**Kick-off: mini quadcopter with prop guards**

A consumer brand wants a small quadcopter for flying in living rooms, for beginners aged 14 and up. It goes out under the brand's name and we make it under contract: 200,000 a year.

**Size.** It must fit in 115 x 105 x 40 mm, guards included, and weigh no more than 45 g ready to fly.

**Flight.** It hovers for 6 minutes on a charge at 3.7 V. The owner must be able to fly again within a minute of landing, without tools. It holds its height when the sticks are let go, and answers the handset at 30 m indoors. In a dim room the pilot must be able to tell nose from tail.

**Walls and people.** Beginners fly into things. It must notice a pale wall at 0.25 m ahead, behind and on both sides, and steer off. If it still touches a flat wall or ceiling, no blade may meet it. A blocked rotor must lose power within half a second.

**Knocks.** It should survive a fall of 1.5 m onto a hard floor. Use is indoors and dry.

**What it must work with.** The handset comes from the brand's range. So does the USB charging lead, which holds the charger for one lithium cell and ends in a keyed two-pole BT2.0 plug.

**Our side.** We are a plastics moulder with a hand assembly line. Each mould may have one side slide at most. Broad webs under 0.7 mm, blades included, don't fill reliably on our presses; small local features can be thinner. Electronics and motors are bought in or placed by our usual board house.

Please come back with a layout, the reasons for it, and a plain verdict against each point above.

## Design

**What the brief asks of each rotor**

I plan on 40 g, so each of the four rotors lifts 10 g, or 0.1 N, in hover. A fall from 1.5 m brings 0.04 × 9.81 × 1.5 = 0.6 J to the floor. Flight loads on the structure are tiny beside that, so falls decide the plastics and knocks decide the guards.

**How large a propeller**

The largest rotors that fit are about 46 mm across. With 2.8 mm around each for gap and guard, two guards fill 103 of the 105 mm length, and only 11.8 mm of the width is left between them for a body. They don't save power on a direct drive either. At equal thrust torque grows with diameter, from 0.5 to 0.64 mN m, while hover speed drops from 23,500 to 14,400 rpm. A small brushed motor with 46,000 rpm free speed and 2 mN m stall torque then takes about 1.95 W, against 1.83 W with a 36 mm propeller. A gear would cure that, at the price of four gear pairs.

I take 36 mm propellers straight on the motor shafts, 62 mm apart across and 53 mm along. The guards are 41.6 mm across, so the craft is 103.6 mm wide and 94.6 mm long, with 20.4 mm between the guards for the body.

**Thrust against the motor**

Air theory gives 0.63 W for 0.1 N through a 36 mm disc. At half that efficiency the shaft needs about 1.25 W, which is 0.5 mN m at 23,500 rpm. The bought 7 x 16 mm coreless motor is rated 0.8 mN m. At an estimated 27,900 rpm it gives 2 × (1 − 27.9/46) = 0.79 mN m, so full throttle sits at its rating. Thrust follows speed squared: (27.9/23.5)² = 1.4 times the weight, and an estimated 1.2 times at 3.3 V, where the craft lands. That is enough for a calm beginner's craft and no more.

Neighbouring rotors turn opposite ways, so there are two hands of motor and propeller. The motor's own bushes carry the shaft. There is no encoder, because the gyro closes the loop.

**One frame from floor to ducts**

The circuit board could be the frame, with arms out to the motors 82 mm apart on the diagonal. Then every fall goes through the electronics. Instead one polypropylene moulding holds the belly, the tray, four ducts and four motor tubes, and the tubes are also the feet. Polypropylene bends where a stiffer plastic cracks.

Each tube hangs from its duct by two struts of 1.1 x 1.2 mm and one arm of 3.1 x 3.9 mm toward the body. The arm is hollow from below and carries the motor's leads. The can is pressed in until it meets three ledges, and three crush ribs on a 6.8 mm circle grip its 7 mm.

The mould opens vertically, so the bores are drafted, and arms and slots are open from below. One slide draws the lamp's seat and the two vents beside it.

**Guards that come off**

The propeller goes on from above, so the guard over it must be a separate piece. A cage with six spokes sits on each duct, held by one pin and two screws from below. Blade tips run at 18.0 mm radius in a 19.3 mm bore, and the cage's rim stands at 20.8 mm, so a wall stops 2.8 mm short of them. The cage ring is 33.7 mm above the floor and the canopy 34.8 mm; the hubs end at 27.4 mm. A ceiling meets canopy and cages first.

The blades are 0.8 mm thick over most of their chord, because our presses won't fill much less. Thinner blades would lift better.

**Flying again within a minute**

A built-in cell charged at its own capacity keeps the craft on the ground for an hour. So the 300 mAh cell goes in a pack that slides into the belly from the tail and is charged outside. Its BT2.0 jack fits both the charging lead and the header on the board. Two sprung ears catch behind the mouth of the bay, and a pinch of about 5 N frees them. The case and lid are ABS, welded shut round the cell.

The header and lamp take up the nose, so the cell's middle lies 6.7 mm behind the rotor centre. That moves the balance by 7.2 × 6.7/40 = 1.2 mm and gives the rear rotors about 5 % more to lift.

**Seeing walls with one receiver**

Four receivers would each want a seat, a plug and a clear view. The emitters can take turns, so one receiver is enough. Four 3 mm infrared emitters look out at nose, tail and wing tips, each in a black sleeve that shades the receiver. The receiver lies face down on the belly's floor with its lens 1.2 mm below the skin, where light thrown back from any side reaches it. Four studs reach 0.3 mm lower than the lens and meet uneven ground before it does.

**Canopy, board and wiring**

The canopy is ABS with 1 mm walls: it takes a polish, and it is springy enough for four hooks and a power key cut out of its own skin. Two screws hold nose and tail.

The 0.8 mm board lies level above the pack. It carries the gyro, a barometer under foam for holding height, and the radio with a 31 mm wire, a quarter wave at 2.4 GHz. A 5 milliohm shunt watches the motors: a rotor blocked at full throttle adds 1.7 A, or 8.5 mV, and the controller cuts the power. A white lamp marks the nose.

Ten plugs join the board to motors, emitters, lamp and receiver, in three kinds: one for the motors, one for the receiver, and one that emitters and lamp share. The motor plugs are rated 3 A, against 2.8 A stalled at 3.7 V. A full cell at 4.2 V drives 2.8 × 4.2/3.7 = 3.2 A through a stalled motor, but only until the controller cuts it.

**Assembly and service**

The frame comes out of its mould with the warning label in its skin. Each motor goes down its tube, plug first; the plug passes out through a slot and in at a window in the belly. Lamp and receiver follow, then the board on two pins and two screws. The emitters are laid in their cradles in their sleeves, and everything is plugged in. The canopy snaps on and takes its two screws. Propellers are pressed on, cages screwed down, and the pack slides in last. All twelve screws are the same.

A propeller is changed by undoing two screws. A motor also needs the canopy off, and all four cages before it, since the canopy's hooks can't pass their rims.

**Check against the brief**

- Size: met, 103.6 x 94.6 x 34.8 mm.
- Mass, 45 g: to be tested on the first samples; I estimate 40 g.
- Hover, 6 minutes at 3.7 V: to be tested. 0.3 Ah / 2.5 A is 7.2 minutes to empty, and the craft lands before that.
- Flying again: no tools needed, met; the minute is to be timed, and it takes a second charged pack, so every box holds two, which makes 400,000 packs a year.
- Charging lead: met, with the BT2.0 jack.
- The brand's handset, holding height, 30 m of radio, nose seen in a dim room: to be tested.
- Pale wall at 0.25 m: to be tested; I estimate 0.3 to 0.5 m.
- Blades clear of flat walls and ceilings: met.
- Blocked rotor off within 0.5 s: to be tested, at low throttle too, where it adds less than 1.7 A and is harder to notice; the controller is set for 0.2 s.
- Fall of 1.5 m: to be tested, tail first as well, since only the ears hold the pack.
- Dry indoor use: met; nothing is sealed, and nothing needs to be.
- Volume: every plastic piece but the bought label is injection moulded, which suits 200,000 a year.
- Moulds: met, one slide in the frame and none elsewhere. Broad webs stay above 0.7 mm, also where draft thins them toward the top; small places such as hook tips, sleeve walls, the arms' lower edges and the blades' tips and trailing edges (down to 0.25 mm) are thinner.

Two weak spots remain. Thrust in reserve is small, and the motors work at their rating to give it, or above it while the cell is freshly charged; the controller must then hold their mean voltage to 3.7 V, which isn't specified yet. The cages also leave gaps of about 18 mm between spokes at the rim, and the ducts are open below, so a finger can reach a blade. The power cut limits the harm but doesn't prevent contact, and the instructions say so. Bars close enough to stop a finger, above and below, would take thrust that the craft can't spare. So this hazard stays open: either such bars go in, with stronger motors, or the brand must tell us whether it will sell the craft with blades in reach, and we don't have its answer yet. Meanwhile a yellow label of 13 x 32 mm under the belly carries the warning too, and so does the box; both tell the owner to pull the pack before touching a propeller. Glue doesn't hold on polypropylene, so the label is a film of the same plastic, laid in the frame's mould, where the melt fuses to it. It is 0.08 mm thick and leaves 0.72 mm of floor to fill above it. The thrust in reserve is an estimate, to be measured on the first samples.

design.py (build123d, millimetres) builds the pieces and their assembly, and ends with product, the parts list, where each made piece names the folder of its shop programs. Its other words: bodies: what moves as one, the first standing still; joins: how the copies of a body hold; joints: a tree, each at 0 in the pose drawn; after: joints that move first; holds_by: the pair that keeps a setting, or hand, or load; stops: copies that meet at the end of a range; cables: drawn only; order: each copy with the way it comes from, and how far; show: about six seconds of the product at work; comes_out: pulls right out; limbs: a latch, tab or flap that bends as part of its piece; yearly: how many are made in a year; spec: the ratings, loads, sizes and flows of such a product; drives: what moves each axis; balances: it walks, flies, swims or balances. Part 1 of 2:

FILE: design.py
"""Palm-sized ducted quadcopter. The nose points to -y, the craft's left side to +x; it stands on its four motor tubes."""
import functools
import math

from build123d import *


# ---- Layout
ROTOR_X, ROTOR_Y = 31, 26.5
DRAFT, LEAST_DRAFT = 1, 0.7
WALL = 0.8
SEAM_Z = 22.7  # the canopy meets the frame
TRAY_Z = 19.5
TRAY_FLOOR_Z = TRAY_Z + WALL
PLAY = 0.1  # for each moulding in a fit

# ---- Screw: PB 1.2 x 4.5, pan head and blunt end, forming its own thread in plastics
SCREW_D, SCREW_L, SCREW_PITCH, SCREW_END, SCREW_HEAD_D, SCREW_HEAD_H = 1.2, 4.5, 0.45, 0.2, 2.3, 1
SCREW_CLEAR_D = 1.4
SCREW_PILOT_D, SCREW_LEAD_IN = 0.95, 0.15
BOSS_D = 2.8

# ---- Motor: coreless 7 x 16
MOTOR_D, MOTOR_L = 7, 16
MOTOR_NOSE_D, MOTOR_NOSE_H = 2.5, 0.5
SHAFT_D, SHAFT_OUT = 1, 5
MOTOR_Z = 19.7  # front face of the can

# ---- Duct; angles are those of the front left one, from +x
DUCT_R, DUCT_WALL = 19.3, 1
DUCT_OUT_R = DUCT_R + DUCT_WALL
DUCT_Z0, DUCT_Z1 = 21.5, 23.9
LUG_R, LUG_D, LUG_BLEND, LUG_ANGLE = 21.3, 2.6, 0.8, 93
LUG_Z = DUCT_Z1 - 0.7  # the lugs part below the rims, so that the screws have 2.45 of full thread, two diameters
PIN_HOLE_D, PIN_D, PIN_L = 1.3, 1.1, 1.6  # locates the cage
TAB_W, TAB_ROOT_W, TAB_Z, TAB_SLANT = 4.4, 5.2, 17.9, 1.1
ARM_ANGLE = 150
STRUT_ANGLES = (ARM_ANGLE - 120, ARM_ANGLE + 120)
STRUT_Z, STRUT_RISE = 15, 13.5  # centre line of struts and arm at the tube, and its slope
STRUT_W, STRUT_H = 1.1, 1.2
ARM_W, ARM_H, ARM_END_R = 3.1, 3.9, 21.8
CHANNEL_W, CHANNEL_R = 1.5, 3.3  # the motor's plug passes edgewise through a slot in the tube, and its leads run under the arm
PINCH_RADII, PINCH_GAP, PINCH_D = (8.5, 17.5), 1.2, 0.8  # two pairs of ribs keep the leads in the arm
WELL_R0, WELL_R1, WELL_Z = 20.4, 23.2, 13.5  # the window by which the plug enters the body
HOOK_ANGLE, HOOK_W, HOOK_Z, HOOK_CATCH, HOOK_SLIT = 109, 2.8, 22, 0.3, 0.7
HOOK_ROOT_Z, HOOK_ROOT_T, HOOK_TIP_T, HOOK_RETURN = 25.7, 0.75, 0.6, 30  # a tapered arm that bends 1.8 %, and a barb ramped to let go
BARB_Z = HOOK_Z - PLAY - HOOK_CATCH * math.tan(math.radians(HOOK_RETURN))

# ---- Motor tube
TUBE_R, FOOT_R, TUBE_H, FOOT_ROUND, FOOT_T = 5.25, 4.9, 17, 0.9, 1.1
TUBE_BORE = MOTOR_D + 0.1
CRUSH_D, CRUSH_W, CRUSH_ANGLE = MOTOR_D - 0.2, 0.56, 24  # three ribs grip the can
WINDOW_W, WINDOW_H, WINDOW_R = 3, 9.5, 3
LEDGE_W, LEDGE_R, ROOT_R = 0.85, 2.6, 4.3  # ribs, ledges and struts are rooted in the tube's wall at ROOT_R

# ---- Body: half outlines, nose to tail, as (x, y, corner radius)
NOSE_Y, TAIL_Y, WING_X = -37.4, 35, 28.3
PLAN = [(3, NOSE_Y, 8), (8.2, -34, 4), (11.6, -24.5, 0), (WING_X, -12, 0), (WING_X, 12, 0), (11.8, 23, 0), (5.7, TAIL_Y, 1.8)]
BELLY_Z, BELLY_DRAFT, BELLY_ROUND = 5.3, 3, 0.7
BELLY_FLOOR_Z = BELLY_Z + WALL
MOUTH_Y, BELLY_END_Y = 18.5, 24  # the belly ends at the battery's mouth, and runs on over the pack as a shallow tub
BELLY = [(7.2, -36, 0), (8.9, -24, 6), (14.8, -11, 3), (16.1, -5, 3), (16.1, 5, 3), (14.8, 11, 3), (12.2, MOUTH_Y, 3), (10.2, 22, 3), (10.2, BELLY_END_Y + 4, 0)]
PANEL_Y, PANEL_Z, PANEL_DEPTH = (-20.2, -13), 16.4, 0.2
CHIN_Y, CHIN_LEAN, RAIL_X, RAIL_PROUD = -24.3, 27, 6.9, 0.9
VENT_X, VENT_Z, VENT_D = 4.2, 12.6, 0.8
LABEL, LABEL_Y = (13, 32, 0.08), -4  # the warning, moulded into the belly's flat underside between its openings
LAMP_Z, LAMP_D, LAMP_L, LAMP_TIP_Y, BEZEL_D, BEZEL_PROUD = 11, 4, 4.5, -29.3, 6.6, 0.7
LAMP_FLANGE, LAMP_LEG = (4.8, 0.8), 1.3  # the lamp goes in from inside, up to its flange
RIB_PRESS, RIB_D, RIB_LEAD_IN, LAMP_RIB_L = 0.1, 0.7, 0.6, 1.8  # crush ribs grip the lamp

# ---- Infrared emitters: T-1 package in a sleeve
LED_D, LED_FLANGE_D, LED_FLANGE_T, LED_L, LED_PITCH, LED_LEAD, LED_LEG = 3, 3.8, 1, 5.2, 2.54, 0.5, 2.5
SLEEVE_D, SLEEVE_BORE, SLEEVE_L = 4.5, 3.1, 3.7
SLEEVE_EARS = (6.2, 3.8, 0.9)
SLEEVE_SEAT_R = SLEEVE_D / 2 + PLAY
TAIL_EYE_Z, HOOD_R, HOOD_Y0, HOOD_Y1 = 23.9, 3.2, 31, 36.2
EYES = {  # middle of the body's wall at each sleeve, the way it looks, and how far its mouth stands out
    "nose": ((0, NOSE_Y, SEAM_Z), (0, -1, 0), 0.3),
    "left": ((WING_X, 0, SEAM_Z), (1, 0, 0), 0.8),
    "tail": ((0, TAIL_Y, TAIL_EYE_Z), (0, 1, 0), 0.7),
    "right": ((-WING_X, 0, SEAM_Z), (-1, 0, 0), 0.8),
}

# ---- Infrared receiver: Vishay Minicast, lying on its face on the belly's floor; the lens stands out below it, in sight of the walls all round
RECEIVER_BODY, RECEIVER_HEAD, LENS_R, RECEIVER_LEG_Y, RECEIVER_LEG_H = (5, 6.95, 2.8), 2.5, 2, -6.2, 4.5
RECEIVER_AT, RECEIVER_Z = (-12.7, 2), BELLY_FLOOR_Z
RECEIVER_LEG_PITCH = (RECEIVER_BODY[0] - LED_LEAD) / 2  # the outer legs are formed in to the body's width
CLIP_W, CLIP_CATCH, CLIP_LAND, CLIP_RAMP, SHUT_OFF = 2, 0.4, 0.2, 1.8, 3  # two barbs hold it against a push on the lens
CLIP_Z = RECEIVER_Z + RECEIVER_BODY[2] + 2 * PLAY
GUARD_R, GUARD_D, GUARD_H = 3.2, 1.4, 1.5  # four studs between the beams meet the ground before the lens does

# ---- Canopy. Rows: y; spine edge x, z; step under it; facet edge x, z; foot of the flank x, z
CANOPY_WALL = 1
CANOPY_ROWS = [
    (-39, 4.1, 24.8, 0.1, 8.2, 24.2, 11.0, 22.4),
    (-32, 4.4, 27.7, 0.1, 8.3, 26.3, 11.2, 23.4),
    (-25, 4.8, 30.2, 0.15, 8.5, 28.0, 11.6, 24.6),
    (-18, 5.1, 32.2, 0.2, 8.7, 29.7, 12.7, 25.7),
    (-11, 5.3, 33.6, 0.2, 8.9, 31.0, 13.9, 26.3),
    (-4, 5.3, 34.3, 0.2, 9.0, 31.6, 14.4, 26.5),
    (3, 5.3, 34.4, 0.2, 9.0, 31.5, 14.3, 26.5),
    (10, 5.4, 33.9, 0.2, 8.8, 30.5, 13.7, 26.3),
    (17, 5.5, 32.6, 0.5, 8.5, 28.9, 12.5, 25.7),
    (24, 5.6, 30.6, 1.2, 8.2, 27.1, 11.4, 24.4),
    (31, 5.7, 28.0, 1.5, 8.0, 25.0, 10.8, 22.8),
    (38, 5.8, 25.2, 1.2, 8.0, 22.9, 10.6, 21.2),
]
SPINE_CROWN, STEP_W, FACET_STEP, FLANK_BULGE = 0.35, 0.25, 0.4, 0.08
WING_ROOT_Z, WING_TIP_Z, WING_Y, WING_RUNOUT, WING_ROUND, WING_BLEND = 27.5, 26.6, 24.5, 7, 0.5, 0.8
CANOPY_DUCT_R = 21.1
CHEEK_SLIT_Y = -31.4
KEY_Y, KEY_R, KEY_SLOT, KEY_NECK_W, KEY_ROOT_Y = 16, 3.7, 0.5, 4.6, 11
MARK_R, MARK_W, MARK_DEPTH = 2.4, 0.45, 0.2
PLUNGER_Y, PLUNGER_D, PLUNGER_TOP_Z = 18, 1.8, 32.1
CANOPY_SCREWS, CANOPY_PILOTS, CANOPY_TIE_ANGLE = [(5, -32.9), (-4.4, 28.5)], (5.6, 7.4), -57  # beside the sleeves at nose and tail; the hooks hold the waist

# ---- Cage
RIM_R, RIM_Z, RIM_BAND, CAGE_ROUND = 20.8, 26.7, 1, 0.3
RING_R0, RING_R1, CAGE_Z = 4.75, 5.8, 33.7
SPOKES, SPOKE_W, SPOKE_H, SPOKE_BLEND, KNEE_R = 6, 1.1, 1.3, 0.7, 13  # one section throughout, deep enough for a knock on the ring

# ---- Propeller, from the hub's lower face. Rows: radius; trailing edge y, z; leading edge y, z
PROP_Z = 20.3
BLADES, HUB_D, HUB_H, HUB_CROWN, HUB_FLAT_D, HUB_RIM, HUB_EYE_D = 3, 7, 6.3, 0.8, 2.6, 0.15, 0.8
PROP_BORE, PROP_BOSS_D, PROP_BOSS_Z = SHAFT_D - 0.04, 2.6, 0.6
PROP_SEAT_Z = MOTOR_Z + SHAFT_OUT - PROP_Z  # the shaft's tip stops on a step in the bore, which keeps the hub off the motor
BLADE_T, BLADE_EDGE, BLADE_NOSE, BLADE_TAIL = 0.8, 0.25, 0.8, 2  # between its round nose and its tapered tail the blade is thick enough to fill
BLADE_CAMBER = 0.07
BLADE_ROWS = [
    (2.6, -1.7, 0.6, 1.7, 5.0),
    (5.0, -2.7, 0.6, 3.0, 5.1),
    (7.5, -3.3, 0.8, 4.2, 5.1),
    (10.0, -3.4, 1.3, 4.3, 4.9),
    (12.5, -3.2, 1.9, 3.4, 4.6),
    (15.0, -2.8, 2.5, 2.2, 4.2),
    (16.8, -2.3, 2.9, 1.2, 4.0),
    (17.6, -1.8, 3.1, 0.6, 3.8),
    (18.0, -1.2, 3.3, -0.1, 3.6),
]
PROP_POSES = {"front left": 95, "front right": 35, "rear right": 50, "rear left": 45}

# ---- Flight board
BOARD_Z, BOARD_T = 19.4, 0.8
BOARD_TOP = BOARD_Z + BOARD_T
BOARD = [(7.7, -22.9, 1), (10.3, -14.3, 1), (14, -9.8, 1), (14, 9.8, 1), (10.3, 14.3, 1), (8.8, 23, 1)]
POST_X, POST_Y, POST_PIN_D, POST_CORE_D = 11.4, 6.8, 1.1, 1.3
BOARD_SCREWS = [(POST_X, -POST_Y), (-POST_X, POST_Y)]
BOARD_PINS = [(POST_X, POST_Y), (-POST_X, -POST_Y)]
SWITCH_BODY, SWITCH_H, SWITCH_KNOB_D, SWITCH_TRAVEL = (4.2, 3.2, 1.8), 2.5, 2.2, 0.2
BARO_AT, BARO_BODY = (-5.6, 19.6), (2.5, 2, 1)
FOAM_T, FOAM = 3, [(1.4, BARO_BODY[2], 0.1), (1.4, 0, 0.3), (3.2, 0, 0.3), (3.2, 4, 0.8)]  # half of an arch that lies on the barometer's lid
ANTENNA_AT, ANTENNA_Z, ANTENNA_L = (-3.6, 14.4), 30.5, 31  # a quarter wave at 2.4 GHz
# Each kind of circuit has its own kind of plug; places are x, y and turn. Emitters and lamp: Molex PicoBlade, two poles, 1 A
SOCKET_BODY, SOCKET_SHIFT, SOCKET_PITCH, SOCKET_FLOOR, SOCKET_TAIL = (4.25, 3.2, 4.2), 0.45, 1.25, 1.2, 2.3
PLUG_BODY, PLUG_KEY, PLUG_TOP = (3.25, 2.2), 0.6, 5.2
SOCKETS = {"nose": (-4.5, -19.7, 0), "left": (8.4, 0, 90), "tail": (5.6, 19.7, 0), "right": (-8.4, 0, -90), "lamp": (4.5, -19.7, 0)}
WIRE_D, WIRE_BEND = 0.55, 1.85
# Motors: Molex Pico-EZmate, two poles, 3 A on AWG 28; the flat plug is pressed down into its socket
MOTOR_SOCKET_BODY, MOTOR_SOCKET_FRONT, MOTOR_SOCKET_FLOOR, MOTOR_PITCH, MOTOR_PLUG_BODY = (4.2, 4.5, 1.4), 2, 0.25, 1.2, (3.2, 3.9, 1.3)
MOTOR_SOCKET_X, MOTOR_SOCKET_Y = 7.2, 13.5
MOTOR_WIRE_D, MOTOR_WIRE_BEND = 0.7, 2.3
# Receiver: JST SUR, three poles
RECEIVER_SOCKET, RECEIVER_SOCKET_BODY, RECEIVER_SOCKET_FLOOR, RECEIVER_PITCH = (-12, -2.8, 90), (4.6, 2, 2.3), 0.9, 0.8
RECEIVER_PLUG_BODY, RECEIVER_WIRE_D = (3.2, 1.2, 3), 0.4

# ---- Battery pack and its bay
PACK_W, PACK_H, PACK_L, PACK_WALL, PACK_Y, PACK_ROUND = 17.8, 10.2, 38.6, 1.1, -15.5, 1.5
CASE_H = PACK_H - PACK_WALL
CASE_LEAD_IN, LID_LEAD_IN, STEP_T, STEP_H = 1, 0.6, 0.7, 0.5
RIDGE_W, RIDGE_H = 0.4, 0.3  # energy director under the lid
CELL, CELL_BOARD_L, CELL_Y = (15, 30, 7.5), 3, 7.2  # pouch 751530; CELL_Y from the pack's nose
# BT2.0 battery connector: the jack stands out of the pack, and two bevelled corners key it in the shroud of the header or of the charging lead
POLE_PITCH, POLE_PIN, POLE_L, POLE_Z = 2, 1, 2.6, 7.3
JACK_BODY, JACK_OUT, JACK_KEY, JACK_COLLAR, JACK_FLOAT = (5.6, 6, 3.4), 3, 1, (7, 1), 0.15
HEADER_BODY, HEADER_LEG_D, HEADER_AT = (7.1, 4.6, 4.9), 0.7, (0, -18.55)
BAY_PLAY = 0.2
HEADER_BACK_Y = PACK_Y - BAY_PLAY - HEADER_BODY[1]
BAY_X, BAY_TOP_Z = PACK_W / 2 + BAY_PLAY, BELLY_FLOOR_Z + PACK_H + 3 * PLAY
GUIDE_T, GUIDE_H, GUIDE_Y, FUNNEL_H, STOP_X, STOP_T, GUSSET_X = 0.9, 5, 14, 2.7, 4.3, 1.2, 3.05
ROOF_X, ROOF_T, ROOF_RAMP, ROOF_SPANS = 7.5, 1.2, 0.7, [(-GUIDE_Y, -5.5), (5.5, GUIDE_Y)]
JAMB_T, FLOOR_RAMP, TAIL_RIB_X, TAIL_RIB_L = 1.1, 0.5, 2.5, 2.6
FLOOR_END_Y = MOUTH_Y - JAMB_T - 0.3
# Two ears spring from a bar behind the pack and catch square behind the jambs; finger and thumb pinch them with about 5 N and pull on the bar's ends
EAR_T, EAR_SLIT, EAR_H, EAR_ROOT_Y, EAR_CATCH, EAR_RAMP_L, EAR_SWING = 1.2, 1, 5.4, 45.2, 0.7, 1.9, 4.5  # y from the pack's nose
EAR_X = PACK_W / 2 + EAR_SLIT + EAR_T
JAMB_X, CATCH_Y = EAR_X + BAY_PLAY, MOUTH_Y - JAMB_T - BAY_PLAY - PACK_Y
BAR_T, BAR_X, GRIP_YS, GRIP_PROUD = 1.4, EAR_X + 2.8, (36, 37.6, 39.2), 0.5
BAR_END_Y = EAR_ROOT_Y + BAR_T


def tan(degrees):
    return math.tan(math.radians(degrees))


def polar(r, degrees, z=0):
    return Vector(r * math.cos(math.radians(degrees)), r * math.sin(math.radians(degrees)), z)


def radial(degrees):
    """Upright plane through the rotor's axis: x runs outward, y up."""
    return Plane.XZ.rotated((0, 0, degrees))


def facing(degrees, r):
    """Upright plane that looks outward at radius r: y is up."""
    return Plane(polar(r, degrees), x_dir=polar(1, degrees + 90), z_dir=polar(1, degrees))


def both_sides(half):
    return [*half, *((-x, *rest) for x, *rest in reversed(half))]


def shape(corners):
    """A face through corners (x, y) or (x, y, radius)."""
    with BuildSketch(mode=Mode.PRIVATE) as outline:
        turn = sum(a[0] * b[1] - a[1] * b[0] for a, b in zip(corners, [*corners[1:], corners[0]]))
        Polygon(*[c[:2] for c in (corners if turn > 0 else corners[::-1])], align=None)
        for x, y, radius in (c for c in corners if len(c) > 2 and c[2]):
            fillet(outline.vertices().sort_by_distance((x, y, 0))[0], radius)
    return outline.sketch


def drawn_in(corners, by):
    """The same anticlockwise outline, moved inward all round."""
    moved = []
    for before, (x, y, radius), after in zip([corners[-1], *corners], corners, [*corners[1:], corners[0]]):
        a, b = Vector(x - before[0], y - before[1]).normalized(), Vector(after[0] - x, after[1] - y).normalized()
        shift = Vector(-a.Y - b.Y, a.X + b.X) * (by / (1 + a.dot(b)))
        moved.append((x + shift.X, y + shift.Y, radius and radius - math.copysign(1, a.cross(b).Z) * by))
    return moved


def drafted(corners, z0, z1, inset=0, draft=DRAFT):
    """An outline carried from z0 to z1, narrowing by the draft as it goes."""
    with BuildPart() as prism:
        for z, by in ((z0, inset), (z1, inset + abs(z1 - z0) * tan(draft))):
            with BuildSketch(Plane.XY.offset(z)):
                add(shape(drawn_in(corners, by)))
        loft(ruled=True)
    return prism.part


def four_corners(part):
    """The front left corner's feature, given about its rotor, at all four rotors."""
    first = part.moved(Location((ROTOR_X, -ROTOR_Y, 0)))
    front = [first, first.mirror(Plane.YZ)]
    return [*front, *(p.mirror(Plane.XZ) for p in front)]


def strut_z(r):
    return STRUT_Z + (r - TUBE_R) * tan(STRUT_RISE)


def bore_r(z):
    return DUCT_R - (DUCT_Z1 - z) * tan(DRAFT)


def chin_y(z):
    return CHIN_Y - (z - BELLY_Z) * tan(CHIN_LEAN)


def eye_plane(name):
    """Origin under the emitter's flange, z along its beam, y up."""
    wall, way, proud = Vector(EYES[name][0]), Vector(EYES[name][1]), EYES[name][2]
    return Plane(wall + way * (proud - SLEEVE_L - LED_FLANGE_T), x_dir=Vector(0, 0, 1).cross(way), z_dir=way)


ROTORS = {"front left": (ROTOR_X, -ROTOR_Y), "front right": (-ROTOR_X, -ROTOR_Y), "rear right": (-ROTOR_X, ROTOR_Y), "rear left": (ROTOR_X, ROTOR_Y)}
MOTOR_SOCKETS = {rotor: (math.copysign(MOTOR_SOCKET_X, x), math.copysign(MOTOR_SOCKET_Y, y), 0 if y < 0 else 180) for rotor, (x, y) in ROTORS.items()}
LOW = (Align.CENTER, Align.CENTER, Align.MIN)
HIGH = (Align.CENTER, Align.CENTER, Align.MAX)


# ---------------------------------------------------------------- Frame
def plan_prism(inset, z0, z1, duct_r):
    """The body's plan from z0 to z1, drafted away from z0 and hollowed for the four ducts."""
    lean = abs(z1 - z0) * tan(DRAFT)
    with BuildPart() as prism:
        add(drafted(both_sides(PLAN), z0, z1, inset))
        radii = (duct_r, duct_r + lean) if z1 > z0 else (duct_r + lean, duct_r)
        with Locations(*[(x, y, min(z0, z1)) for x, y in ROTORS.values()]):
            Cone(*radii, abs(z1 - z0), align=LOW, mode=Mode.SUBTRACT)
    return prism.part


def chin_wedge(forward):
    """All that lies ahead of the belly's sloping front, moved forward by so much."""
    with BuildPart() as wedge:
        with BuildSketch(Plane.YZ):
            add(shape([(chin_y(0) - forward, 0), (chin_y(SEAM_Z) - forward, SEAM_Z), (2 * NOSE_Y, SEAM_Z), (2 * NOSE_Y, 0)]))
        extrude(amount=WING_X, both=True)
    return wedge.part


def belly_prism(inset, z0, z1):
    return drafted(both_sides(BELLY), z0, z1, inset - (z0 - BELLY_Z) * tan(BELLY_DRAFT), -BELLY_DRAFT)


def under_tail(y, top):
    """All that lies behind y and below top."""
    return drafted(oblong(-WING_X, WING_X, y, TAIL_Y), top, 0, draft=-LEAST_DRAFT)


def side_panels(inset, margin):
    """The belly's skin down to an inset, where a panel is sunk in each side of its front."""
    with BuildPart() as panels:
        add(drafted(oblong(-WING_X, WING_X, *PANEL_Y), PANEL_Z, 0, -margin, -DRAFT))
        add(belly_prism(inset, -1, TRAY_Z), mode=Mode.SUBTRACT)
    return panels.part


@functools.cache
def belly_room():
    """Inside of the belly, up to the tray. The floor ends in a ramp for the pack."""
    with BuildPart() as room:
        add(belly_prism(WALL, BELLY_FLOOR_Z, TRAY_FLOOR_Z + 0.5))
        with BuildSketch(Plane.YZ):
            add(shape([(FLOOR_END_Y - 3 * FLOOR_RAMP, BELLY_FLOOR_Z), (FLOOR_END_Y, BELLY_FLOOR_Z - FLOOR_RAMP), (FLOOR_END_Y, BELLY_FLOOR_Z)]))
        extrude(amount=JAMB_X, both=True)
        add(chin_wedge(-WALL / math.cos(math.radians(CHIN_LEAN))), mode=Mode.SUBTRACT)
        add(side_panels(WALL + PANEL_DEPTH, WALL), mode=Mode.SUBTRACT)
        add(under_tail(MOUTH_Y - JAMB_T, BAY_TOP_Z + WALL), mode=Mode.SUBTRACT)
        split(bisect_by=Plane.XZ.offset(WALL - BELLY_END_Y), keep=Keep.TOP)
    return room.part


def tray():
    """Its sides carry the ducts' bores on downward."""
    with BuildPart() as plate:
        add(drafted(both_sides(PLAN), SEAM_Z, TRAY_Z))
        with Locations(*[(x, y, TRAY_Z) for x, y in ROTORS.values()]):
            Cone(bore_r(TRAY_Z), bore_r(SEAM_Z), SEAM_Z - TRAY_Z, align=LOW, mode=Mode.SUBTRACT)
    return plate.part


@functools.cache
def tray_room():
    return plan_prism(WALL, SEAM_Z, TRAY_FLOOR_Z, DUCT_OUT_R)


def channel_roof(r):
    return strut_z(r) + ARM_H / 2 - WALL


@functools.cache
def lead_channel():
    """Open from below: a slot up the tube, which keeps the leads clear of the can as it goes in, and the hollow of the arm."""
    start, end = CHANNEL_R, WELL_R0 + PLAY
    with BuildPart() as channel:
        with BuildSketch(facing(ARM_ANGLE, start)):
            add(shape(both_sides([(CHANNEL_W / 2 + TUBE_H * tan(LEAST_DRAFT), channel_roof(start) - TUBE_H), (CHANNEL_W / 2, channel_roof(start))])))
        run = polar(end - start, ARM_ANGLE, channel_roof(end) - channel_roof(start))
        extrude(amount=run.length, dir=run)
        for r in PINCH_RADII:
            with Locations(Location(polar(r, ARM_ANGLE, strut_z(r)), ARM_ANGLE)), GridLocations(0, PINCH_GAP + PINCH_D, 1, 2):
                Cone(PINCH_D / 2 - (ARM_H + 1) * tan(LEAST_DRAFT), PINCH_D / 2, ARM_H + 1, mode=Mode.SUBTRACT)
    return channel.part


@functools.cache
def lead_well():
    """Open from above, at the arm's root."""
    with BuildPart() as well:
        with Locations(Rotation(0, 0, ARM_ANGLE)):
            add(drafted(oblong(WELL_R0, WELL_R1, -CHANNEL_W / 2, CHANNEL_W / 2), TRAY_FLOOR_Z + 0.5, WELL_Z, -PLAY, LEAST_DRAFT))
    return well.part


@functools.cache
def tube_windows():
    with BuildPart() as windows:
        for angle in (ARM_ANGLE + 60, ARM_ANGLE + 180, ARM_ANGLE + 300):
            with BuildSketch(facing(angle, WINDOW_R)):
                add(shape(both_sides([(WINDOW_W / 2 + (WINDOW_H + 1) * tan(DRAFT), -1, 0), (WINDOW_W / 2, WINDOW_H, 0.7)])))
            extrude(amount=TUBE_R)
    return windows.part


@functools.cache
def hook_slot():
    """The canopy's hook catches under the duct's wall here; the slot is open below."""
    with BuildPart() as slot:
        with BuildSketch(facing(HOOK_ANGLE, DUCT_R - 0.3)):
            add(shape(both_sides([(HOOK_W / 2 + 0.3, TRAY_Z - 0.5), (HOOK_W / 2 + 0.2, HOOK_Z)])))
        extrude(amount=DUCT_WALL + 0.5)
    return slot.part


def duct_ring(z0):
    with BuildPart() as ring:
        with BuildSketch(Plane.XZ):
            add(shape([(bore_r(z0), z0), *[(DUCT_OUT_R - abs(z - SEAM_Z) * tan(DRAFT), z) for z in (z0, SEAM_Z, DUCT_Z1)], (DUCT_R, DUCT_Z1)]))
        revolve(axis=Axis.Z)
    return ring.part


def lugs(ring_r, bore, angle):
    """Three lugs that blend into a ring of this outer radius, in plan."""
    with BuildSketch() as plan:
        Circle(ring_r)
        with PolarLocations(LUG_R, 3, angle):
            Circle(LUG_D / 2)
        roots = [v for v in plan.vertices() if any((Vector(v) - polar(ring_r, angle + k * 120)).length < LUG_D / 2 + 0.1 for k in range(3))]
        fillet(roots, LUG_BLEND)
        Circle(bore, mode=Mode.SUBTRACT)
    return plan.sketch


def crush_rib():
    """On +x, with a lead-in above and a ledge for the can below. Its flanks have draft; the crest that grips has none."""
    crest, seat = CRUSH_D / 2, MOTOR_Z - MOTOR_L
    with BuildPart() as rib:
        add(drafted(oblong(LEDGE_R, ROOT_R, -CRUSH_W / 2, CRUSH_W / 2), seat, TUBE_H, draft=LEAST_DRAFT))
        with BuildSketch(Plane.XZ):
            add(shape([(crest, seat), (ROOT_R, seat), (ROOT_R, TUBE_H - 0.1), (crest + 0.35, TUBE_H - 0.1), (crest, TUBE_H - 1)]))
        extrude(amount=CRUSH_W, both=True, mode=Mode.INTERSECT)
        add(drafted(oblong(LEDGE_R, ROOT_R, -LEDGE_W / 2, LEDGE_W / 2), FOOT_T, seat))
    return rib.part


@functools.cache
def pod():
    """One corner of the frame about its rotor: duct, lugs, tabs, struts, arm and motor tube."""
    with BuildPart() as corner:
        # Two tabs hang from the duct
        for angle in STRUT_ANGLES:
            with BuildSketch(facing(angle, DUCT_R - 1)):
                root = both_sides([(TAB_ROOT_W / 2, DUCT_Z0, 1.3), (TAB_ROOT_W, DUCT_Z0, 0), (TAB_ROOT_W, DUCT_Z0 + 1, 0)])
                add(shape([(-TAB_W / 2, TAB_Z + TAB_SLANT, 0.7), (TAB_W / 2, TAB_Z - TAB_SLANT, 0.7), *root]))
            extrude(amount=3 * DUCT_WALL)
        with BuildSketch(facing(ARM_ANGLE, DUCT_R - 1)):  # and its wall comes down on the arm
            add(shape(both_sides([(ARM_W / 2 - 0.02, strut_z(DUCT_OUT_R)), (ARM_W / 2 + 0.1, DUCT_Z0 + 1)])))
        extrude(amount=3 * DUCT_WALL)
        with Locations((0, 0, DUCT_Z0)):
            Cylinder(LUG_R, DUCT_Z1 - DUCT_Z0, align=LOW)
        add(duct_ring(TAB_Z - TAB_SLANT), mode=Mode.INTERSECT)
        # Lugs: a socket for the cage's pin beside the wing, and two screw holes
        with BuildSketch(Plane.XY.offset(DUCT_Z0)):
            add(lugs(DUCT_OUT_R - PLAY / 2, DUCT_R + DUCT_WALL / 2, LUG_ANGLE))
        extrude(amount=LUG_Z - DUCT_Z0)
        with Locations((0, 0, LUG_Z)), PolarLocations(LUG_R, 3, LUG_ANGLE):
            Cylinder(LUG_D / 2 + PLAY, DUCT_Z1 - LUG_Z, align=LOW, mode=Mode.SUBTRACT)
        with Locations((0, 0, DUCT_Z0)):
            with Locations(polar(LUG_R, LUG_ANGLE)):
                Cylinder(PIN_HOLE_D / 2, DUCT_Z1 - DUCT_Z0, align=LOW, mode=Mode.SUBTRACT)
            with Locations(polar(LUG_R, LUG_ANGLE + 120), polar(LUG_R, LUG_ANGLE + 240)):
                Cylinder(SCREW_CLEAR_D / 2, DUCT_Z1 - DUCT_Z0, align=LOW, mode=Mode.SUBTRACT)
        # Motor tube, drafted both ways from the struts
        with BuildSketch(Plane.XZ):
            add(shape([(0, 0), (FOOT_R, 0, FOOT_ROUND), (TUBE_R, STRUT_Z), (TUBE_R - (TUBE_H - STRUT_Z) * tan(DRAFT), TUBE_H, 0.3), (0, TUBE_H)]))
        revolve(axis=Axis.Z)
        # Struts and arm
        for angle, width, height, end in [*((a, STRUT_W, STRUT_H, DUCT_R + 0.3) for a in STRUT_ANGLES), (ARM_ANGLE, ARM_W, ARM_H, ARM_END_R)]:
            start, narrow = ROOT_R, width / 2 - height / 2 * tan(2 * DRAFT)
            with BuildSketch(facing(angle, start)):
                add(shape(both_sides([(narrow, strut_z(start) - height / 2), (width / 2, strut_z(start)), (narrow, strut_z(start) + height / 2)])))
            run = polar(end - start, angle, strut_z(end) - strut_z(start))
            extrude(amount=run.length, dir=run)
        # Seat of the motor: a drafted bore, and three crush ribs, each on a ledge
        with Locations((0, 0, FOOT_T)):
            Cone(TUBE_BORE / 2, TUBE_BORE / 2 + (TUBE_H - FOOT_T) * tan(LEAST_DRAFT), TUBE_H - FOOT_T, align=LOW, mode=Mode.SUBTRACT)
        with PolarLocations(0, 3, ARM_ANGLE + CRUSH_ANGLE):
            add(crush_rib())
        add(tube_windows(), mode=Mode.SUBTRACT)
    return corner.part


@functools.cache
def sleeve_seats():
    with BuildPart() as seats:
        for name in EYES:
            with BuildSketch(eye_plane(name).offset(LED_FLANGE_T + SLEEVE_EARS[2] + PLAY)):
                Circle(SLEEVE_SEAT_R)
            extrude(amount=SLEEVE_L)
    return seats.part


def cradle(name):
    """A bed for the sleeve, two cheeks for its ears and a back rib for the emitter's flange."""
    place, wall = eye_plane(name), LED_FLANGE_T + SLEEVE_L - EYES[name][2]
    floor, seam, ears = TRAY_Z + WALL / 2 - place.origin.Z, SEAM_Z - place.origin.Z, LED_FLANGE_T + SLEEVE_EARS[2] + PLAY
    width, upright = 2 * (SLEEVE_SEAT_R + WALL), (Align.CENTER, Align.MIN, Align.MIN)
    with BuildPart() as ribs:
        with Locations(place):
            with Locations((0, floor, ears)):
                Box(width, seam - floor, wall - WALL / 2 - 0.1 - ears, align=upright)
                Box(width, -floor, WALL, align=upright)
            with Locations((0, floor, LED_FLANGE_T)):
                Box(width, -floor - SLEEVE_D / 2, ears - LED_FLANGE_T, align=upright)
        with BuildSketch(Plane(place.from_local_coords((0, floor, -WALL - PLAY)), x_dir=place.x_dir, z_dir=(0, 0, 1))):
            Rectangle(LED_D, 2 * WALL)
        extrude(amount=-floor - LED_LEAD, taper=LEAST_DRAFT)
    return ribs.part


def lamp_plane():
    """Origin on the face of the lamp's flange, z along its beam."""
    return Plane((0, LAMP_TIP_Y + LAMP_L, LAMP_Z), x_dir=(1, 0, 0), z_dir=(0, -1, 0))


def round_rib(length):
    """A crush rib along z, with a lead-in."""
    with BuildPart() as rib:
        Cylinder(RIB_D / 2, length, align=LOW)
        with Locations((0, 0, length)):
            Cone(RIB_D / 2, 0.1, RIB_LEAD_IN, align=LOW)
    return rib.part


@functools.cache
def chin_holes():
    """The lamp's seat and a vent on each side of it."""
    with BuildPart() as holes:
        with Locations(lamp_plane().offset(-PLAY)):
            Cylinder((LAMP_D + PLAY) / 2, 2 * LAMP_L, align=LOW)
            with PolarLocations((LAMP_D + RIB_D) / 2 - RIB_PRESS, 3, 90):
                add(round_rib(LAMP_RIB_L), mode=Mode.SUBTRACT)
        with Locations(*[(x, chin_y(VENT_Z) + 2 * WALL, VENT_Z) for x in (VENT_X, -VENT_X)]):
            Cylinder(VENT_D / 2, 2 * LAMP_L, rotation=(90, 0, 0), align=LOW)
    return holes.part


def lamp_boss():
    """The bezel on the belly's front, and the pad behind it."""
    back = lamp_plane().origin.Y + (LAMP_Z - LAMP_FLANGE[0] / 2 - BELLY_Z) * tan(LEAST_DRAFT)
    with BuildPart() as boss:
        with BuildSketch(lamp_plane().offset(-WALL)):
            Circle(LAMP_D / 2 + WALL)
            Rectangle(LAMP_D + 2 * WALL, LAMP_Z - BELLY_FLOOR_Z, align=(Align.CENTER, Align.MAX))
        extrude(amount=2 * LAMP_L)
        add(drafted(oblong(-BEZEL_D, BEZEL_D, NOSE_Y, back), BELLY_Z, LAMP_Z + BEZEL_D, draft=LEAST_DRAFT), mode=Mode.INTERSECT)
        add(chin_wedge(-WALL / 2), mode=Mode.SUBTRACT)
        with BuildPart(mode=Mode.ADD):
            with Locations(lamp_plane().offset(-WALL)):
                Cylinder(BEZEL_D / 2, 2 * LAMP_L, align=LOW)
            add(chin_wedge(-WALL / 2), mode=Mode.INTERSECT)
            add(chin_wedge(BEZEL_PROUD), mode=Mode.SUBTRACT)
    return boss.part


def receiver_clip():
    """On +x of the lens: a ramped barb, on a pad that is rooted in the wall behind it."""
    floor, tip, root = BELLY_FLOOR_Z - 0.1, RECEIVER_BODY[0] / 2 - CLIP_CATCH, (RECEIVER_BODY[0] + WALL) / 2 + PLAY
    with BuildPart() as clip:
        add(drafted(oblong(0, root + WALL, -CLIP_W / 2, CLIP_W / 2), floor, CLIP_Z + 2 * CLIP_RAMP, draft=LEAST_DRAFT))
        with BuildSketch(Plane.XZ):
            add(shape([(tip, floor), (root, floor), (root, CLIP_Z + CLIP_LAND + CLIP_RAMP), (tip, CLIP_Z + CLIP_LAND)]))
        extrude(amount=CLIP_W, both=True, mode=Mode.INTERSECT)
    return clip.part


def receiver_seat():
    """Two pads guide the receiver's sides, their barbs close over its back, and four studs stand round its lens."""
    with BuildPart() as seat:
        with Locations(RECEIVER_AT), PolarLocations(0, 2):
            add(receiver_clip())
        with Locations((*RECEIVER_AT, BELLY_Z - GUARD_H)), PolarLocations(GUARD_R, 4, 45):
            Cone(GUARD_D / 2 - (GUARD_H + WALL / 2) * tan(DRAFT), GUARD_D / 2, GUARD_H + WALL / 2, align=LOW)
    return seat.part


def receiver_eye():
    """The lens's flared hole, and across it the window through which the barbs are moulded."""
    with BuildPart() as eye:
        for z in (BELLY_Z - 1, CLIP_Z):
            with BuildSketch(Plane.XY.offset(z)):
                Rectangle(RECEIVER_BODY[0] + 2 * (PLAY + (CLIP_Z - z) * tan(LEAST_DRAFT)), CLIP_W + 2 * (PLAY + (CLIP_Z - z) * tan(SHUT_OFF)))
        loft(ruled=True)
        with Locations((0, 0, BELLY_Z)):
            Cone(LENS_R + 3 * PLAY, LENS_R + PLAY, WALL, align=LOW)
    return eye.part


def oblong(x0, x1, y0, y1, radius=0):
    return [(x1, y0, radius), (x1, y1, radius), (x0, y1, radius), (x0, y0, radius)]


@functools.cache
def floor_openings():
    """What is open from below: under the roof rails, the bay's mouth, and the receiver's flared eye."""
    with BuildPart() as openings:
        for y0, y1 in ROOF_SPANS:
            with BuildPart():
                add(drafted(oblong(ROOF_X - PLAY, BAY_X, y0 - PLAY, y1 + PLAY), BAY_TOP_Z + ROOF_RAMP, BELLY_Z - 1, draft=-LEAST_DRAFT))
                with BuildSketch(Plane.YZ):
                    add(shape([(y0 - 1, BAY_TOP_Z), (y1 - 2 * ROOF_RAMP, BAY_TOP_Z), (y1, BAY_TOP_Z + ROOF_RAMP), (y0 - 1, BAY_TOP_Z + ROOF_RAMP)]))
                extrude(amount=WING_X, mode=Mode.SUBTRACT)
        mirror(about=Plane.YZ)
        add(drafted(oblong(-JAMB_X, JAMB_X, FLOOR_END_Y, MOUTH_Y + 1), BAY_TOP_Z, BELLY_Z - 1, draft=-LEAST_DRAFT))
        with Locations(RECEIVER_AT):
            add(receiver_eye())
    return openings.part


@functools.cache
def bay_fittings():
    """Guides, roof rails, stops and board posts inside the belly."""
    floor, outside = BELLY_FLOOR_Z - 0.1, BAY_X + GUIDE_T
    with BuildPart() as fittings:
        # A guide that flares out to the jamb, below the pack's ear; on it two walls that carry the roof rails
        add(drafted(oblong(BAY_X, outside, PACK_Y - STOP_T / 2, GUIDE_Y - 1), floor, BELLY_FLOOR_Z + GUIDE_H, draft=LEAST_DRAFT))
        funnel = [(outside, GUIDE_Y - 0.7, 0), (JAMB_X + GUIDE_T + 0.1, FLOOR_END_Y - 0.4, 0), (JAMB_X + 0.5, FLOOR_END_Y + 0.7, 0), (BAY_X, GUIDE_Y - 0.1, 0)]
        add(drafted(funnel, floor - FLOOR_RAMP, BELLY_FLOOR_Z + FUNNEL_H, draft=LEAST_DRAFT))
        for y0, y1 in ROOF_SPANS:
            add(drafted(oblong(ROOF_X, outside + 0.15, y0, y1), floor, BAY_TOP_Z + ROOF_T, draft=LEAST_DRAFT))
        # The pack's nose stops on a wall that leans as it does; the board rests on top
        nose = PACK_Y + CASE_H * tan(LEAST_DRAFT)
        add(drafted(oblong(STOP_X, outside + 0.15, nose - STOP_T, nose), floor, BOARD_Z, draft=LEAST_DRAFT))
        # A gusset takes the push on the battery header, and leads it in from above
        with BuildPart():
            top = BELLY_FLOOR_Z + POLE_Z + HEADER_BODY[2] / 2
            add(drafted(oblong(GUSSET_X - 0.5, GUSSET_X + 0.5, NOSE_Y, HEADER_BACK_Y), floor, top, draft=LEAST_DRAFT))
            add(chin_wedge(-WALL / 2), mode=Mode.SUBTRACT)
            split(bisect_by=Plane((0, HEADER_BACK_Y - 1, top), z_dir=(0, -2, -1)), keep=Keep.TOP)
        with Locations((POST_X, POST_Y, floor), (POST_X, -POST_Y, floor)):
            Cone(BOSS_D / 2 + (BOARD_Z - floor) * tan(DRAFT), BOSS_D / 2, BOARD_Z - floor, align=LOW)
        # A rib bears the board's tail against the power key
        add(drafted(oblong(TAIL_RIB_X - WALL / 2, TAIL_RIB_X + WALL / 2, BELLY_END_Y - TAIL_RIB_L, BELLY_END_Y - WALL / 2), BAY_TOP_Z + WALL / 2, BOARD_Z))
        mirror(about=Plane.YZ)
        add(receiver_seat())
        with Locations(*[(x, y, BOARD_Z) for x, y in BOARD_PINS]):
            Cylinder(POST_PIN_D / 2, BOARD_T, align=LOW)
            with Locations((0, 0, BOARD_T)):
                Cone(POST_PIN_D / 2, POST_PIN_D / 2 - 0.25, 0.5, align=LOW)
    return fittings.part


def pilot_hole(depth):
    """For a screw that comes from +z: a pilot with a lead-in."""
    with BuildPart() as hole:
        mouth = SCREW_PILOT_D / 2 + min(depth, SCREW_L) / 2 * tan(LEAST_DRAFT)
        Cone(mouth - depth * tan(LEAST_DRAFT), mouth, depth, align=HIGH)
        Cone(SCREW_PILOT_D / 2, SCREW_CLEAR_D / 2, SCREW_LEAD_IN, align=HIGH)
    return hole.part


@functools.cache
def post_cores():
    """The board's posts are cored out from below."""
    with BuildPart() as cores:
        with Locations(*[(x, y, BELLY_Z) for x, y in BOARD_SCREWS + BOARD_PINS]):
            Cone(POST_CORE_D / 2 + 0.1, POST_CORE_D / 2, BOARD_Z - BELLY_Z - SCREW_L - 1, align=LOW)
    return cores.part


@functools.cache
def make_frame():
    with BuildPart() as frame:
        # Belly: a tub with a sloping front between two rails
        add(belly_prism(0, BELLY_Z, TRAY_Z))
        add(chin_wedge(RAIL_PROUD), mode=Mode.SUBTRACT)
        fillet(frame.faces().sort_by(Axis.Z)[0].edges(), BELLY_ROUND)
        with BuildPart(mode=Mode.SUBTRACT):
            add(drafted(oblong(-RAIL_X, RAIL_X, NOSE_Y, 0), BELLY_Z, SEAM_Z))
            add(chin_wedge(0), mode=Mode.INTERSECT)
        split(bisect_by=Plane((0, BELLY_END_Y, TRAY_Z), z_dir=(0, -1, tan(DRAFT))), keep=Keep.TOP)
        add(under_tail(MOUTH_Y, BAY_TOP_Z), mode=Mode.SUBTRACT)
        chamfer(frame.edges().sort_by_distance((0, BELLY_END_Y, BAY_TOP_Z))[0], FLOOR_RAMP)
        add(side_panels(PANEL_DEPTH, 0), mode=Mode.SUBTRACT)
        # Tray under the canopy, and the four corners
        add(tray())
        add(four_corners(pod()))
        add(tray_room(), mode=Mode.SUBTRACT)
        add(belly_room(), mode=Mode.SUBTRACT)
        for cut in (lead_channel(), lead_well(), hook_slot()):
            add(four_corners(cut), mode=Mode.SUBTRACT)
        # Battery bay and board posts
        add(bay_fittings())
        add(floor_openings(), mode=Mode.SUBTRACT)
        add(post_cores(), mode=Mode.SUBTRACT)
        with Locations(*[(x, y, BOARD_Z) for x, y in BOARD_SCREWS]):
            add(pilot_hole(SCREW_L), mode=Mode.SUBTRACT)
        # Seats of the emitters and the lamp
        add([cradle(name) for name in EYES])
        add(sleeve_seats(), mode=Mode.SUBTRACT)
        add(lamp_boss())
        add(chin_holes(), mode=Mode.SUBTRACT)
        with Locations(*[(x, y, TRAY_Z) for x, y in CANOPY_SCREWS]):
            Cylinder(SCREW_CLEAR_D / 2, WALL, align=LOW, mode=Mode.SUBTRACT)
        # The warning label lies in the mould, flush with the skin
        add(make_label().moved(Location((0, LABEL_Y, BELLY_Z))), mode=Mode.SUBTRACT)
    return frame.part


# ---------------------------------------------------------------- Canopy
def hull_section(row, wall):
    """Across the canopy: crowned spine, flat facet and rounded flank, with a small step between each."""
    y, x1, z1, step, x2, z2, x3, z3 = row
    spine, under = Vector(x1 - 0.55 * wall, y, z1 - 1.05 * wall), Vector(x1 + STEP_W - 0.55 * wall, y, z1 - step - 1.05 * wall)
    facet, foot = Vector(x2 - 0.55 * wall, y, z2 - 0.95 * wall), Vector(x3 - 0.9 * wall, y, z3 - 0.6 * wall)
    shoulder = facet + Vector(STEP_W, 0, -FACET_STEP)
    flank = (shoulder + foot) / 2 + Vector(shoulder.Z - foot.Z, 0, foot.X - shoulder.X) * FLANK_BULGE
    base = Vector(foot.X + 0.3, y, TRAY_Z)
    other = lambda p: Vector(-p.X, p.Y, p.Z)
    runs = [(other(base), base), (base, foot), (foot, flank, shoulder), (shoulder, facet), (facet, under), (under, spine), (spine, Vector(0, y, spine.Z + SPINE_CROWN), other(spine))]
    runs += [tuple(map(other, run[::-1])) for run in runs[-2:0:-1]]
    return Face(Wire([Edge.make_line(*run) if len(run) == 2 else Edge.make_three_point_arc(*run) for run in runs]))


def hull(wall):
    """The canopy's back, lofted nose to tail; with a wall, the room under it."""
    with BuildPart() as back:
        loft([hull_section(row, wall) for row in CANOPY_ROWS])
    return back.part


def wings(wall):
    reach = WING_X + 2
    with BuildPart() as slab:
        with BuildSketch(Plane.XZ):
            add(shape([(-reach, TRAY_FLOOR_Z), (reach, TRAY_FLOOR_Z), (reach, WING_TIP_Z - wall), (0, WING_ROOT_Z - wall), (-reach, WING_TIP_Z - wall)]))
        extrude(amount=WING_Y + WING_RUNOUT, both=True)
        with BuildSketch(Plane.YZ):
            add(shape(both_sides([(WING_Y + WING_RUNOUT - wall, TRAY_FLOOR_Z), (WING_Y + WING_RUNOUT - wall, SEAM_Z - wall), (WING_Y - WING_RUNOUT / 2, WING_ROOT_Z + 1.5 - 1.4 * wall)])))
        extrude(amount=reach, both=True, mode=Mode.INTERSECT)
    return slab.part


@functools.cache
def canopy_body(wall):
    """The canopy as one solid; with a wall, the room inside it."""
    with BuildPart() as body:
        add(hull(wall))
        add(wings(wall))
        add(plan_prism(wall, SEAM_Z - bool(wall), CAGE_Z + 2, CANOPY_DUCT_R + wall), mode=Mode.INTERSECT)
        if not wall:
            on_wings = lambda: [edge for edge in body.edges() if edge.length > 10 and WING_TIP_Z - 0.5 < edge.center().Z < WING_ROOT_Z]
            fillet([edge for edge in on_wings() if abs(edge.center().X) > WING_X / 2], WING_ROUND)
            fillet([edge for edge in on_wings() if abs(edge.center().X) < WING_X / 2], WING_BLEND)
    return body.part


def hook():
    """Hangs from the skirt and catches under the duct's wall; about the front left rotor."""
    tip, face, back = DUCT_OUT_R - HOOK_CATCH, CANOPY_DUCT_R - 0.03, CANOPY_DUCT_R + HOOK_TIP_T
    with BuildPart() as barb:
        with BuildSketch(radial(HOOK_ANGLE)):
            add(shape([(back, SEAM_Z + 0.3), (face, SEAM_Z + 0.3), (face, BARB_Z + (face - tip) * tan(HOOK_RETURN)), (tip, BARB_Z), (tip, BARB_Z - 0.25),
                       (tip + 0.55, BARB_Z - 1.25), (back - 0.3, BARB_Z - 1.25), (back, BARB_Z - 0.5)]))
        extrude(amount=HOOK_W / 2, both=True)
    return barb.part


@functools.cache
def skirt_slits():
    """Each hook's arm is freed by two slits and thinned from behind; one more slit lies in each cheek."""
    slit = lambda x, height: shape([(x - HOOK_SLIT / 2 - 0.05, SEAM_Z - 1, 0), (x + HOOK_SLIT / 2 + 0.05, SEAM_Z - 1, 0), (x + HOOK_SLIT / 2, height, 0.3), (x - HOOK_SLIT / 2, height, 0.3)])
    tip, root, room = CANOPY_DUCT_R + HOOK_TIP_T, CANOPY_DUCT_R + (HOOK_ROOT_Z - SEAM_Z) * tan(DRAFT) + HOOK_ROOT_T, CANOPY_DUCT_R + CANOPY_WALL + 0.4
    with BuildPart() as slits:
        with BuildSketch(facing(HOOK_ANGLE, CANOPY_DUCT_R - 0.5)):
            add([slit(side * (HOOK_W + HOOK_SLIT + 0.1) / 2, HOOK_ROOT_Z) for side in (1, -1)])
        extrude(amount=CANOPY_WALL + 1)
        with BuildSketch(radial(HOOK_ANGLE)):
            add(shape([(tip, SEAM_Z - 1), (room, SEAM_Z - 1), (room, HOOK_ROOT_Z), (root, HOOK_ROOT_Z, 0.3), (tip, SEAM_Z)]))
        extrude(amount=(HOOK_W + HOOK_SLIT) / 2, both=True)
    with BuildPart() as cheeks:
        with BuildSketch(Plane.YZ.offset(PLAN[1][0] - 1)):
            add(slit(CHEEK_SLIT_Y, SEAM_Z + 2))
        extrude(amount=3)
        mirror(about=Plane.YZ)
        add(four_corners(slits.part))
    return cheeks.part


@functools.cache
def key_slot():
    """Frees the power key all round but for its neck."""
    with BuildPart() as slot:
        with BuildSketch(Plane.XY.offset(CAGE_Z - 3.3)):
            for grow, mode in ((KEY_SLOT / 2, Mode.ADD), (-KEY_SLOT / 2, Mode.SUBTRACT)):
                with Locations((0, KEY_Y)):
                    Circle(KEY_R + grow, mode=mode)
                    Rectangle(KEY_NECK_W + 2 * grow, KEY_Y - KEY_ROOT_Y, align=(Align.CENTER, Align.MAX), mode=mode)
        extrude(amount=5)
    return slot.part

def key_mark():
    """The ring and bar moulded into the key."""
    with BuildPart() as mark:
        with BuildSketch(Plane.XY.offset(CAGE_Z - 3.3)), Locations((0, KEY_Y)):
            Circle(MARK_R + MARK_W / 2)
            Circle(MARK_R - MARK_W / 2, mode=Mode.SUBTRACT)
            Rectangle(MARK_R, KEY_R, align=(Align.CENTER, Align.MAX), mode=Mode.SUBTRACT)
            with Locations((0, -MARK_R / 3)):
                Rectangle(MARK_W, 4 * MARK_R / 3)
        extrude(amount=5)
        with Locations((0, 0, -MARK_DEPTH)):
            add(hull(0), mode=Mode.SUBTRACT)
    return mark.part


def tail_arch(r, y0, y1, z0):
    with BuildPart() as arch:
        with BuildSketch(Plane.XZ.offset(-y0)), Locations((0, TAIL_EYE_Z)):
            Circle(r)
            Rectangle(2 * r, 2 * r, align=(Align.CENTER, Align.MAX))
        extrude(amount=y0 - y1)
        split(bisect_by=Plane.XY.offset(z0), keep=Keep.TOP)
    return arch.part


@functools.cache
def hood_room():
    return tail_arch(SLEEVE_SEAT_R, eye_plane("tail").origin.Y, HOOD_Y1 + 1, SEAM_Z - 1)


@functools.cache
def make_canopy():
    with BuildPart() as canopy:
        add(canopy_body(0))
        add(tail_arch(HOOD_R, HOOD_Y0, HOOD_Y1, SEAM_Z))
        add(canopy_body(CANOPY_WALL), mode=Mode.SUBTRACT)
        add(hood_room(), mode=Mode.SUBTRACT)
        # Ribs hold the sleeves down in their cradles
        for name in ("nose", "left", "right"):
            with Locations(eye_plane(name)), Locations((0, SLEEVE_SEAT_R - 0.1, LED_FLANGE_T + SLEEVE_EARS[2] + 0.2)):
                Box(WALL, 1.1, WALL, align=(Align.CENTER, Align.MIN, Align.MIN))
        add([seat for seat in sleeve_seats().solids() if seat.center().Y < TAIL_Y / 2], mode=Mode.SUBTRACT)
        # Hooks
        add(skirt_slits(), mode=Mode.SUBTRACT)
        add(four_corners(hook()))
        # Power key, with a plunger down to the switch
        add(key_slot(), mode=Mode.SUBTRACT)
        add(key_mark(), mode=Mode.SUBTRACT)
        foot = BOARD_TOP + SWITCH_H + 2 * PLAY
        with Locations((0, PLUNGER_Y, foot)):
            Cone(PLUNGER_D / 2, PLUNGER_D / 2 + (PLUNGER_TOP_Z - foot) * tan(DRAFT), PLUNGER_TOP_Z - foot, align=LOW)
        # Screw bosses; the one in the nose is tied to the wall beside it
        with BuildPart():
            with Locations(*[(x, y, TRAY_FLOOR_Z) for x, y in CANOPY_SCREWS]):
                Cone(BOSS_D / 2, BOSS_D / 2 + (CAGE_Z - TRAY_FLOOR_Z) * tan(DRAFT), CAGE_Z - TRAY_FLOOR_Z, align=LOW)
            with Locations(Location((*CANOPY_SCREWS[0], SEAM_Z + 2 * PLAY), CANOPY_TIE_ANGLE)):
                Box(BOSS_D - 0.6, BOSS_D - 0.8, SCREW_L, align=(Align.MIN, Align.CENTER, Align.MIN))
            add(hull(CANOPY_WALL / 2), mode=Mode.INTERSECT)
        for (x, y), depth in zip(CANOPY_SCREWS, CANOPY_PILOTS):
            with Locations((x, y, TRAY_FLOOR_Z)):
                add(pilot_hole(depth), rotation=(180, 0, 0), mode=Mode.SUBTRACT)
    return canopy.part


# ---------------------------------------------------------------- Cage
def spoke_line():
    """The spoke's upper and lower edge as (r, z), ring to rim."""
    upper = [(RING_R1 + 1, CAGE_Z), (KNEE_R, CAGE_Z), (RIM_R - 0.7, RIM_Z + 1.1), (RIM_R - 0.25, RIM_Z - 0.45)]
    lower = [(RING_R1 + 1, CAGE_Z - SPOKE_H), (KNEE_R - 0.4, CAGE_Z - SPOKE_H), (DUCT_R + 0.02, RIM_Z + 0.2), (DUCT_R + 0.02, RIM_Z - 0.45)]
    return upper, lower


def spoke():
    """On +x: kinked, with rounded upper edges, on a flared foot."""
    upper, lower = spoke_line()
    with BuildPart() as one:
        with BuildSketch(Plane.XZ):
            add(shape([upper[0], (*upper[1], 1.5), (*upper[2], 1), upper[3], lower[3], lower[2], (*lower[1], 1), lower[0]]))
        extrude(amount=SPOKE_W / 2, both=True)
        fillet([edge for edge in one.faces().sort_by(Axis.Z)[-1].edges() if edge.center().Y**2 > 0.01], CAGE_ROUND)
        with BuildSketch(facing(0, DUCT_R + 0.15)):
            half = SPOKE_W / 2 - 0.02
            add(shape(both_sides([(half + 2 * SPOKE_BLEND, upper[3][1], 0), (half + 2 * SPOKE_BLEND, RIM_Z, 0), (half, RIM_Z, SPOKE_BLEND), (half, RIM_Z + SPOKE_BLEND + 0.1, 0)])))
        extrude(amount=WALL - 0.3)
    return one.part


def centre_ring(first):
    """Blended into the spokes, of which the first lies at this angle."""
    reach = spoke_line()[0][0][0]
    with BuildPart() as ring:
        with BuildSketch(Plane.XY.offset(CAGE_Z - SPOKE_H)) as plan:
            with PolarLocations(0, SPOKES, first):
                Rectangle(reach, SPOKE_W, align=(Align.MIN, Align.CENTER))
            Circle(RING_R1)
            fillet([v for v in plan.vertices() if abs(Vector(v).length - RING_R1) < 0.01 and abs(v.Y) > 0.01], SPOKE_BLEND)
            Circle(RING_R0, mode=Mode.SUBTRACT)
        extrude(amount=SPOKE_H)
        fillet([edge for edge in ring.edges().group_by(Axis.Z)[-1] if math.hypot(edge.center().X, edge.center().Y) < reach - 0.01], CAGE_ROUND)
    return ring.part


@functools.cache
def make_cage():
    """About the rotor's axis, at the craft's heights; the pin lies on +x."""
    first = 180 / SPOKES
    with BuildPart() as cage:
        # Rim with its three lugs
        with BuildSketch(Plane.XY.offset(RIM_Z - RIM_BAND)):
            add(lugs(RIM_R, DUCT_R, 0))
        extrude(amount=RIM_BAND)
        fillet(cage.faces().sort_by(Axis.Z)[-1].outer_wire().edges(), CAGE_ROUND)
        with BuildSketch(Plane.XZ):
            add(shape([(DUCT_R, DUCT_Z1), (DUCT_OUT_R, DUCT_Z1), (RIM_R, RIM_Z - RIM_BAND), (DUCT_R, RIM_Z - RIM_BAND)]))
        revolve(axis=Axis.Z)
        with Locations((0, 0, LUG_Z)), PolarLocations(LUG_R, 3):
            Cylinder(LUG_D / 2, RIM_Z - RIM_BAND - LUG_Z, align=LOW)
        add(centre_ring(first))
        with PolarLocations(0, SPOKES, first):
            add(spoke())
        # A pin beside the wing, and two pilot holes
        with Locations((0, 0, LUG_Z)):
            with Locations((LUG_R, 0)):
                Cylinder(PIN_D / 2, PIN_L, align=HIGH)
            with Locations(polar(LUG_R, 120), polar(LUG_R, 240)):
                add(pilot_hole(RIM_Z - LUG_Z - 0.4), rotation=(180, 0, 0), mode=Mode.SUBTRACT)
        chamfer(cage.faces().sort_by(Axis.Z)[0].edges(), 0.3)
    return cage.part


# ---------------------------------------------------------------- Propellers
def blade_line(row):
    """Trailing edge, middle and leading edge of the blade's camber line at one radius, as (y, z)."""
    tail, lead = Vector(row[1], row[2]), Vector(row[3], row[4])
    return tail, (tail + lead) / 2 + Vector(0, BLADE_CAMBER * (lead - tail).length), lead


def blade():
    """Cambered sections with a round nose, tapering to a thin trailing edge."""
    with BuildPart() as one:
        for row in BLADE_ROWS:
            tail, middle, lead = blade_line(row)
            camber, chord = Edge.make_three_point_arc(lead, middle, tail), (lead - tail).length
            nose, taper = min(BLADE_NOSE / chord, 0.3), min(BLADE_TAIL / chord, 0.4)
            upright, thick = Vector(0, chord / (lead.X - tail.X) / 2), min(BLADE_T, BLADE_EDGE + chord / 7)
            with BuildSketch(Plane.YZ.offset(row[0])):
                with BuildLine():
                    for side in (upright, -upright):
                        face = lambda along: camber @ along + side * thick
                        Bezier(lead, face(0), face(nose))
                        ThreePointArc(face(nose), face(0.5), face(1 - taper))
                        Bezier(face(1 - taper), face(1 - 0.6 * taper), tail + side * BLADE_EDGE)
                    Line(tail + upright * BLADE_EDGE, tail - upright * BLADE_EDGE)
                make_face()
        loft()
    return one.part


def hub_room():
    with BuildPart() as room:
        with BuildSketch(Plane.XZ):
            lean, top = HUB_H * tan(DRAFT), HUB_H + HUB_CROWN
            add(shape([(0, 0), (HUB_D / 2 - WALL, 0), (HUB_D / 2 - WALL - lean, HUB_H - 0.8), (PROP_BOSS_D / 2 + lean, HUB_H - 0.3), (PROP_BOSS_D / 2, PROP_BOSS_Z),
                       (PROP_BORE / 2 + 0.3, PROP_BOSS_Z), (PROP_BORE / 2, PROP_BOSS_Z + 0.3), (PROP_BORE / 2, PROP_SEAT_Z), (HUB_EYE_D / 2, PROP_SEAT_Z),
                       (HUB_EYE_D / 2, top), (0, top)]))
        revolve(axis=Axis.Z)
    return room.part


@functools.cache
def make_propeller_a():
    """Turns anticlockwise, seen from above."""
    with BuildPart() as propeller:
        with BuildSketch(Plane.XZ):
            top = HUB_D / 2 - HUB_H * tan(DRAFT / 2)
            add(shape([(0, 0), (HUB_D / 2, 0), (top, HUB_H + HUB_RIM, 0.25), (top - 0.5, HUB_H + HUB_RIM), (top - 0.65, HUB_H), (HUB_FLAT_D / 2, HUB_H + HUB_CROWN), (0, HUB_H + HUB_CROWN)]))
        revolve(axis=Axis.Z)
        with PolarLocations(0, BLADES):
            add(blade())
        add(hub_room(), mode=Mode.SUBTRACT)
    return propeller.part


@functools.cache
def make_propeller_b():
    """Turns clockwise."""
    with BuildPart() as propeller:
        add(make_propeller_a())
        mirror(about=Plane.XZ, mode=Mode.REPLACE)
    return propeller.part


# ---------------------------------------------------------------- Inside, all
@functools.cache
def make_sleeve():
    """Keeps the emitter's light off the receiver. The emitter's flange lies on z = 0."""
    with BuildPart() as sleeve:
        with BuildSketch(), Locations((0, (SLEEVE_EARS[1] - SLEEVE_D) / 2)):
            RectangleRounded(*SLEEVE_EARS[:2], 0.3)
        extrude(amount=SLEEVE_EARS[2])
        Cone(SLEEVE_D / 2 - 0.01, SLEEVE_D / 2 - 0.05, SLEEVE_L, align=LOW)
        Cylinder(SLEEVE_BORE / 2, SLEEVE_L, align=LOW, mode=Mode.SUBTRACT)
        fillet(sleeve.edges().group_by(Axis.Z)[-1], 0.2)
        chamfer(sleeve.faces().sort_by(Axis.Z)[0].inner_wires()[0].edges(), 0.15)
    return sleeve.part


def pack_outline():
    return oblong(-PACK_W / 2, PACK_W / 2, 0, PACK_L, PACK_ROUND)
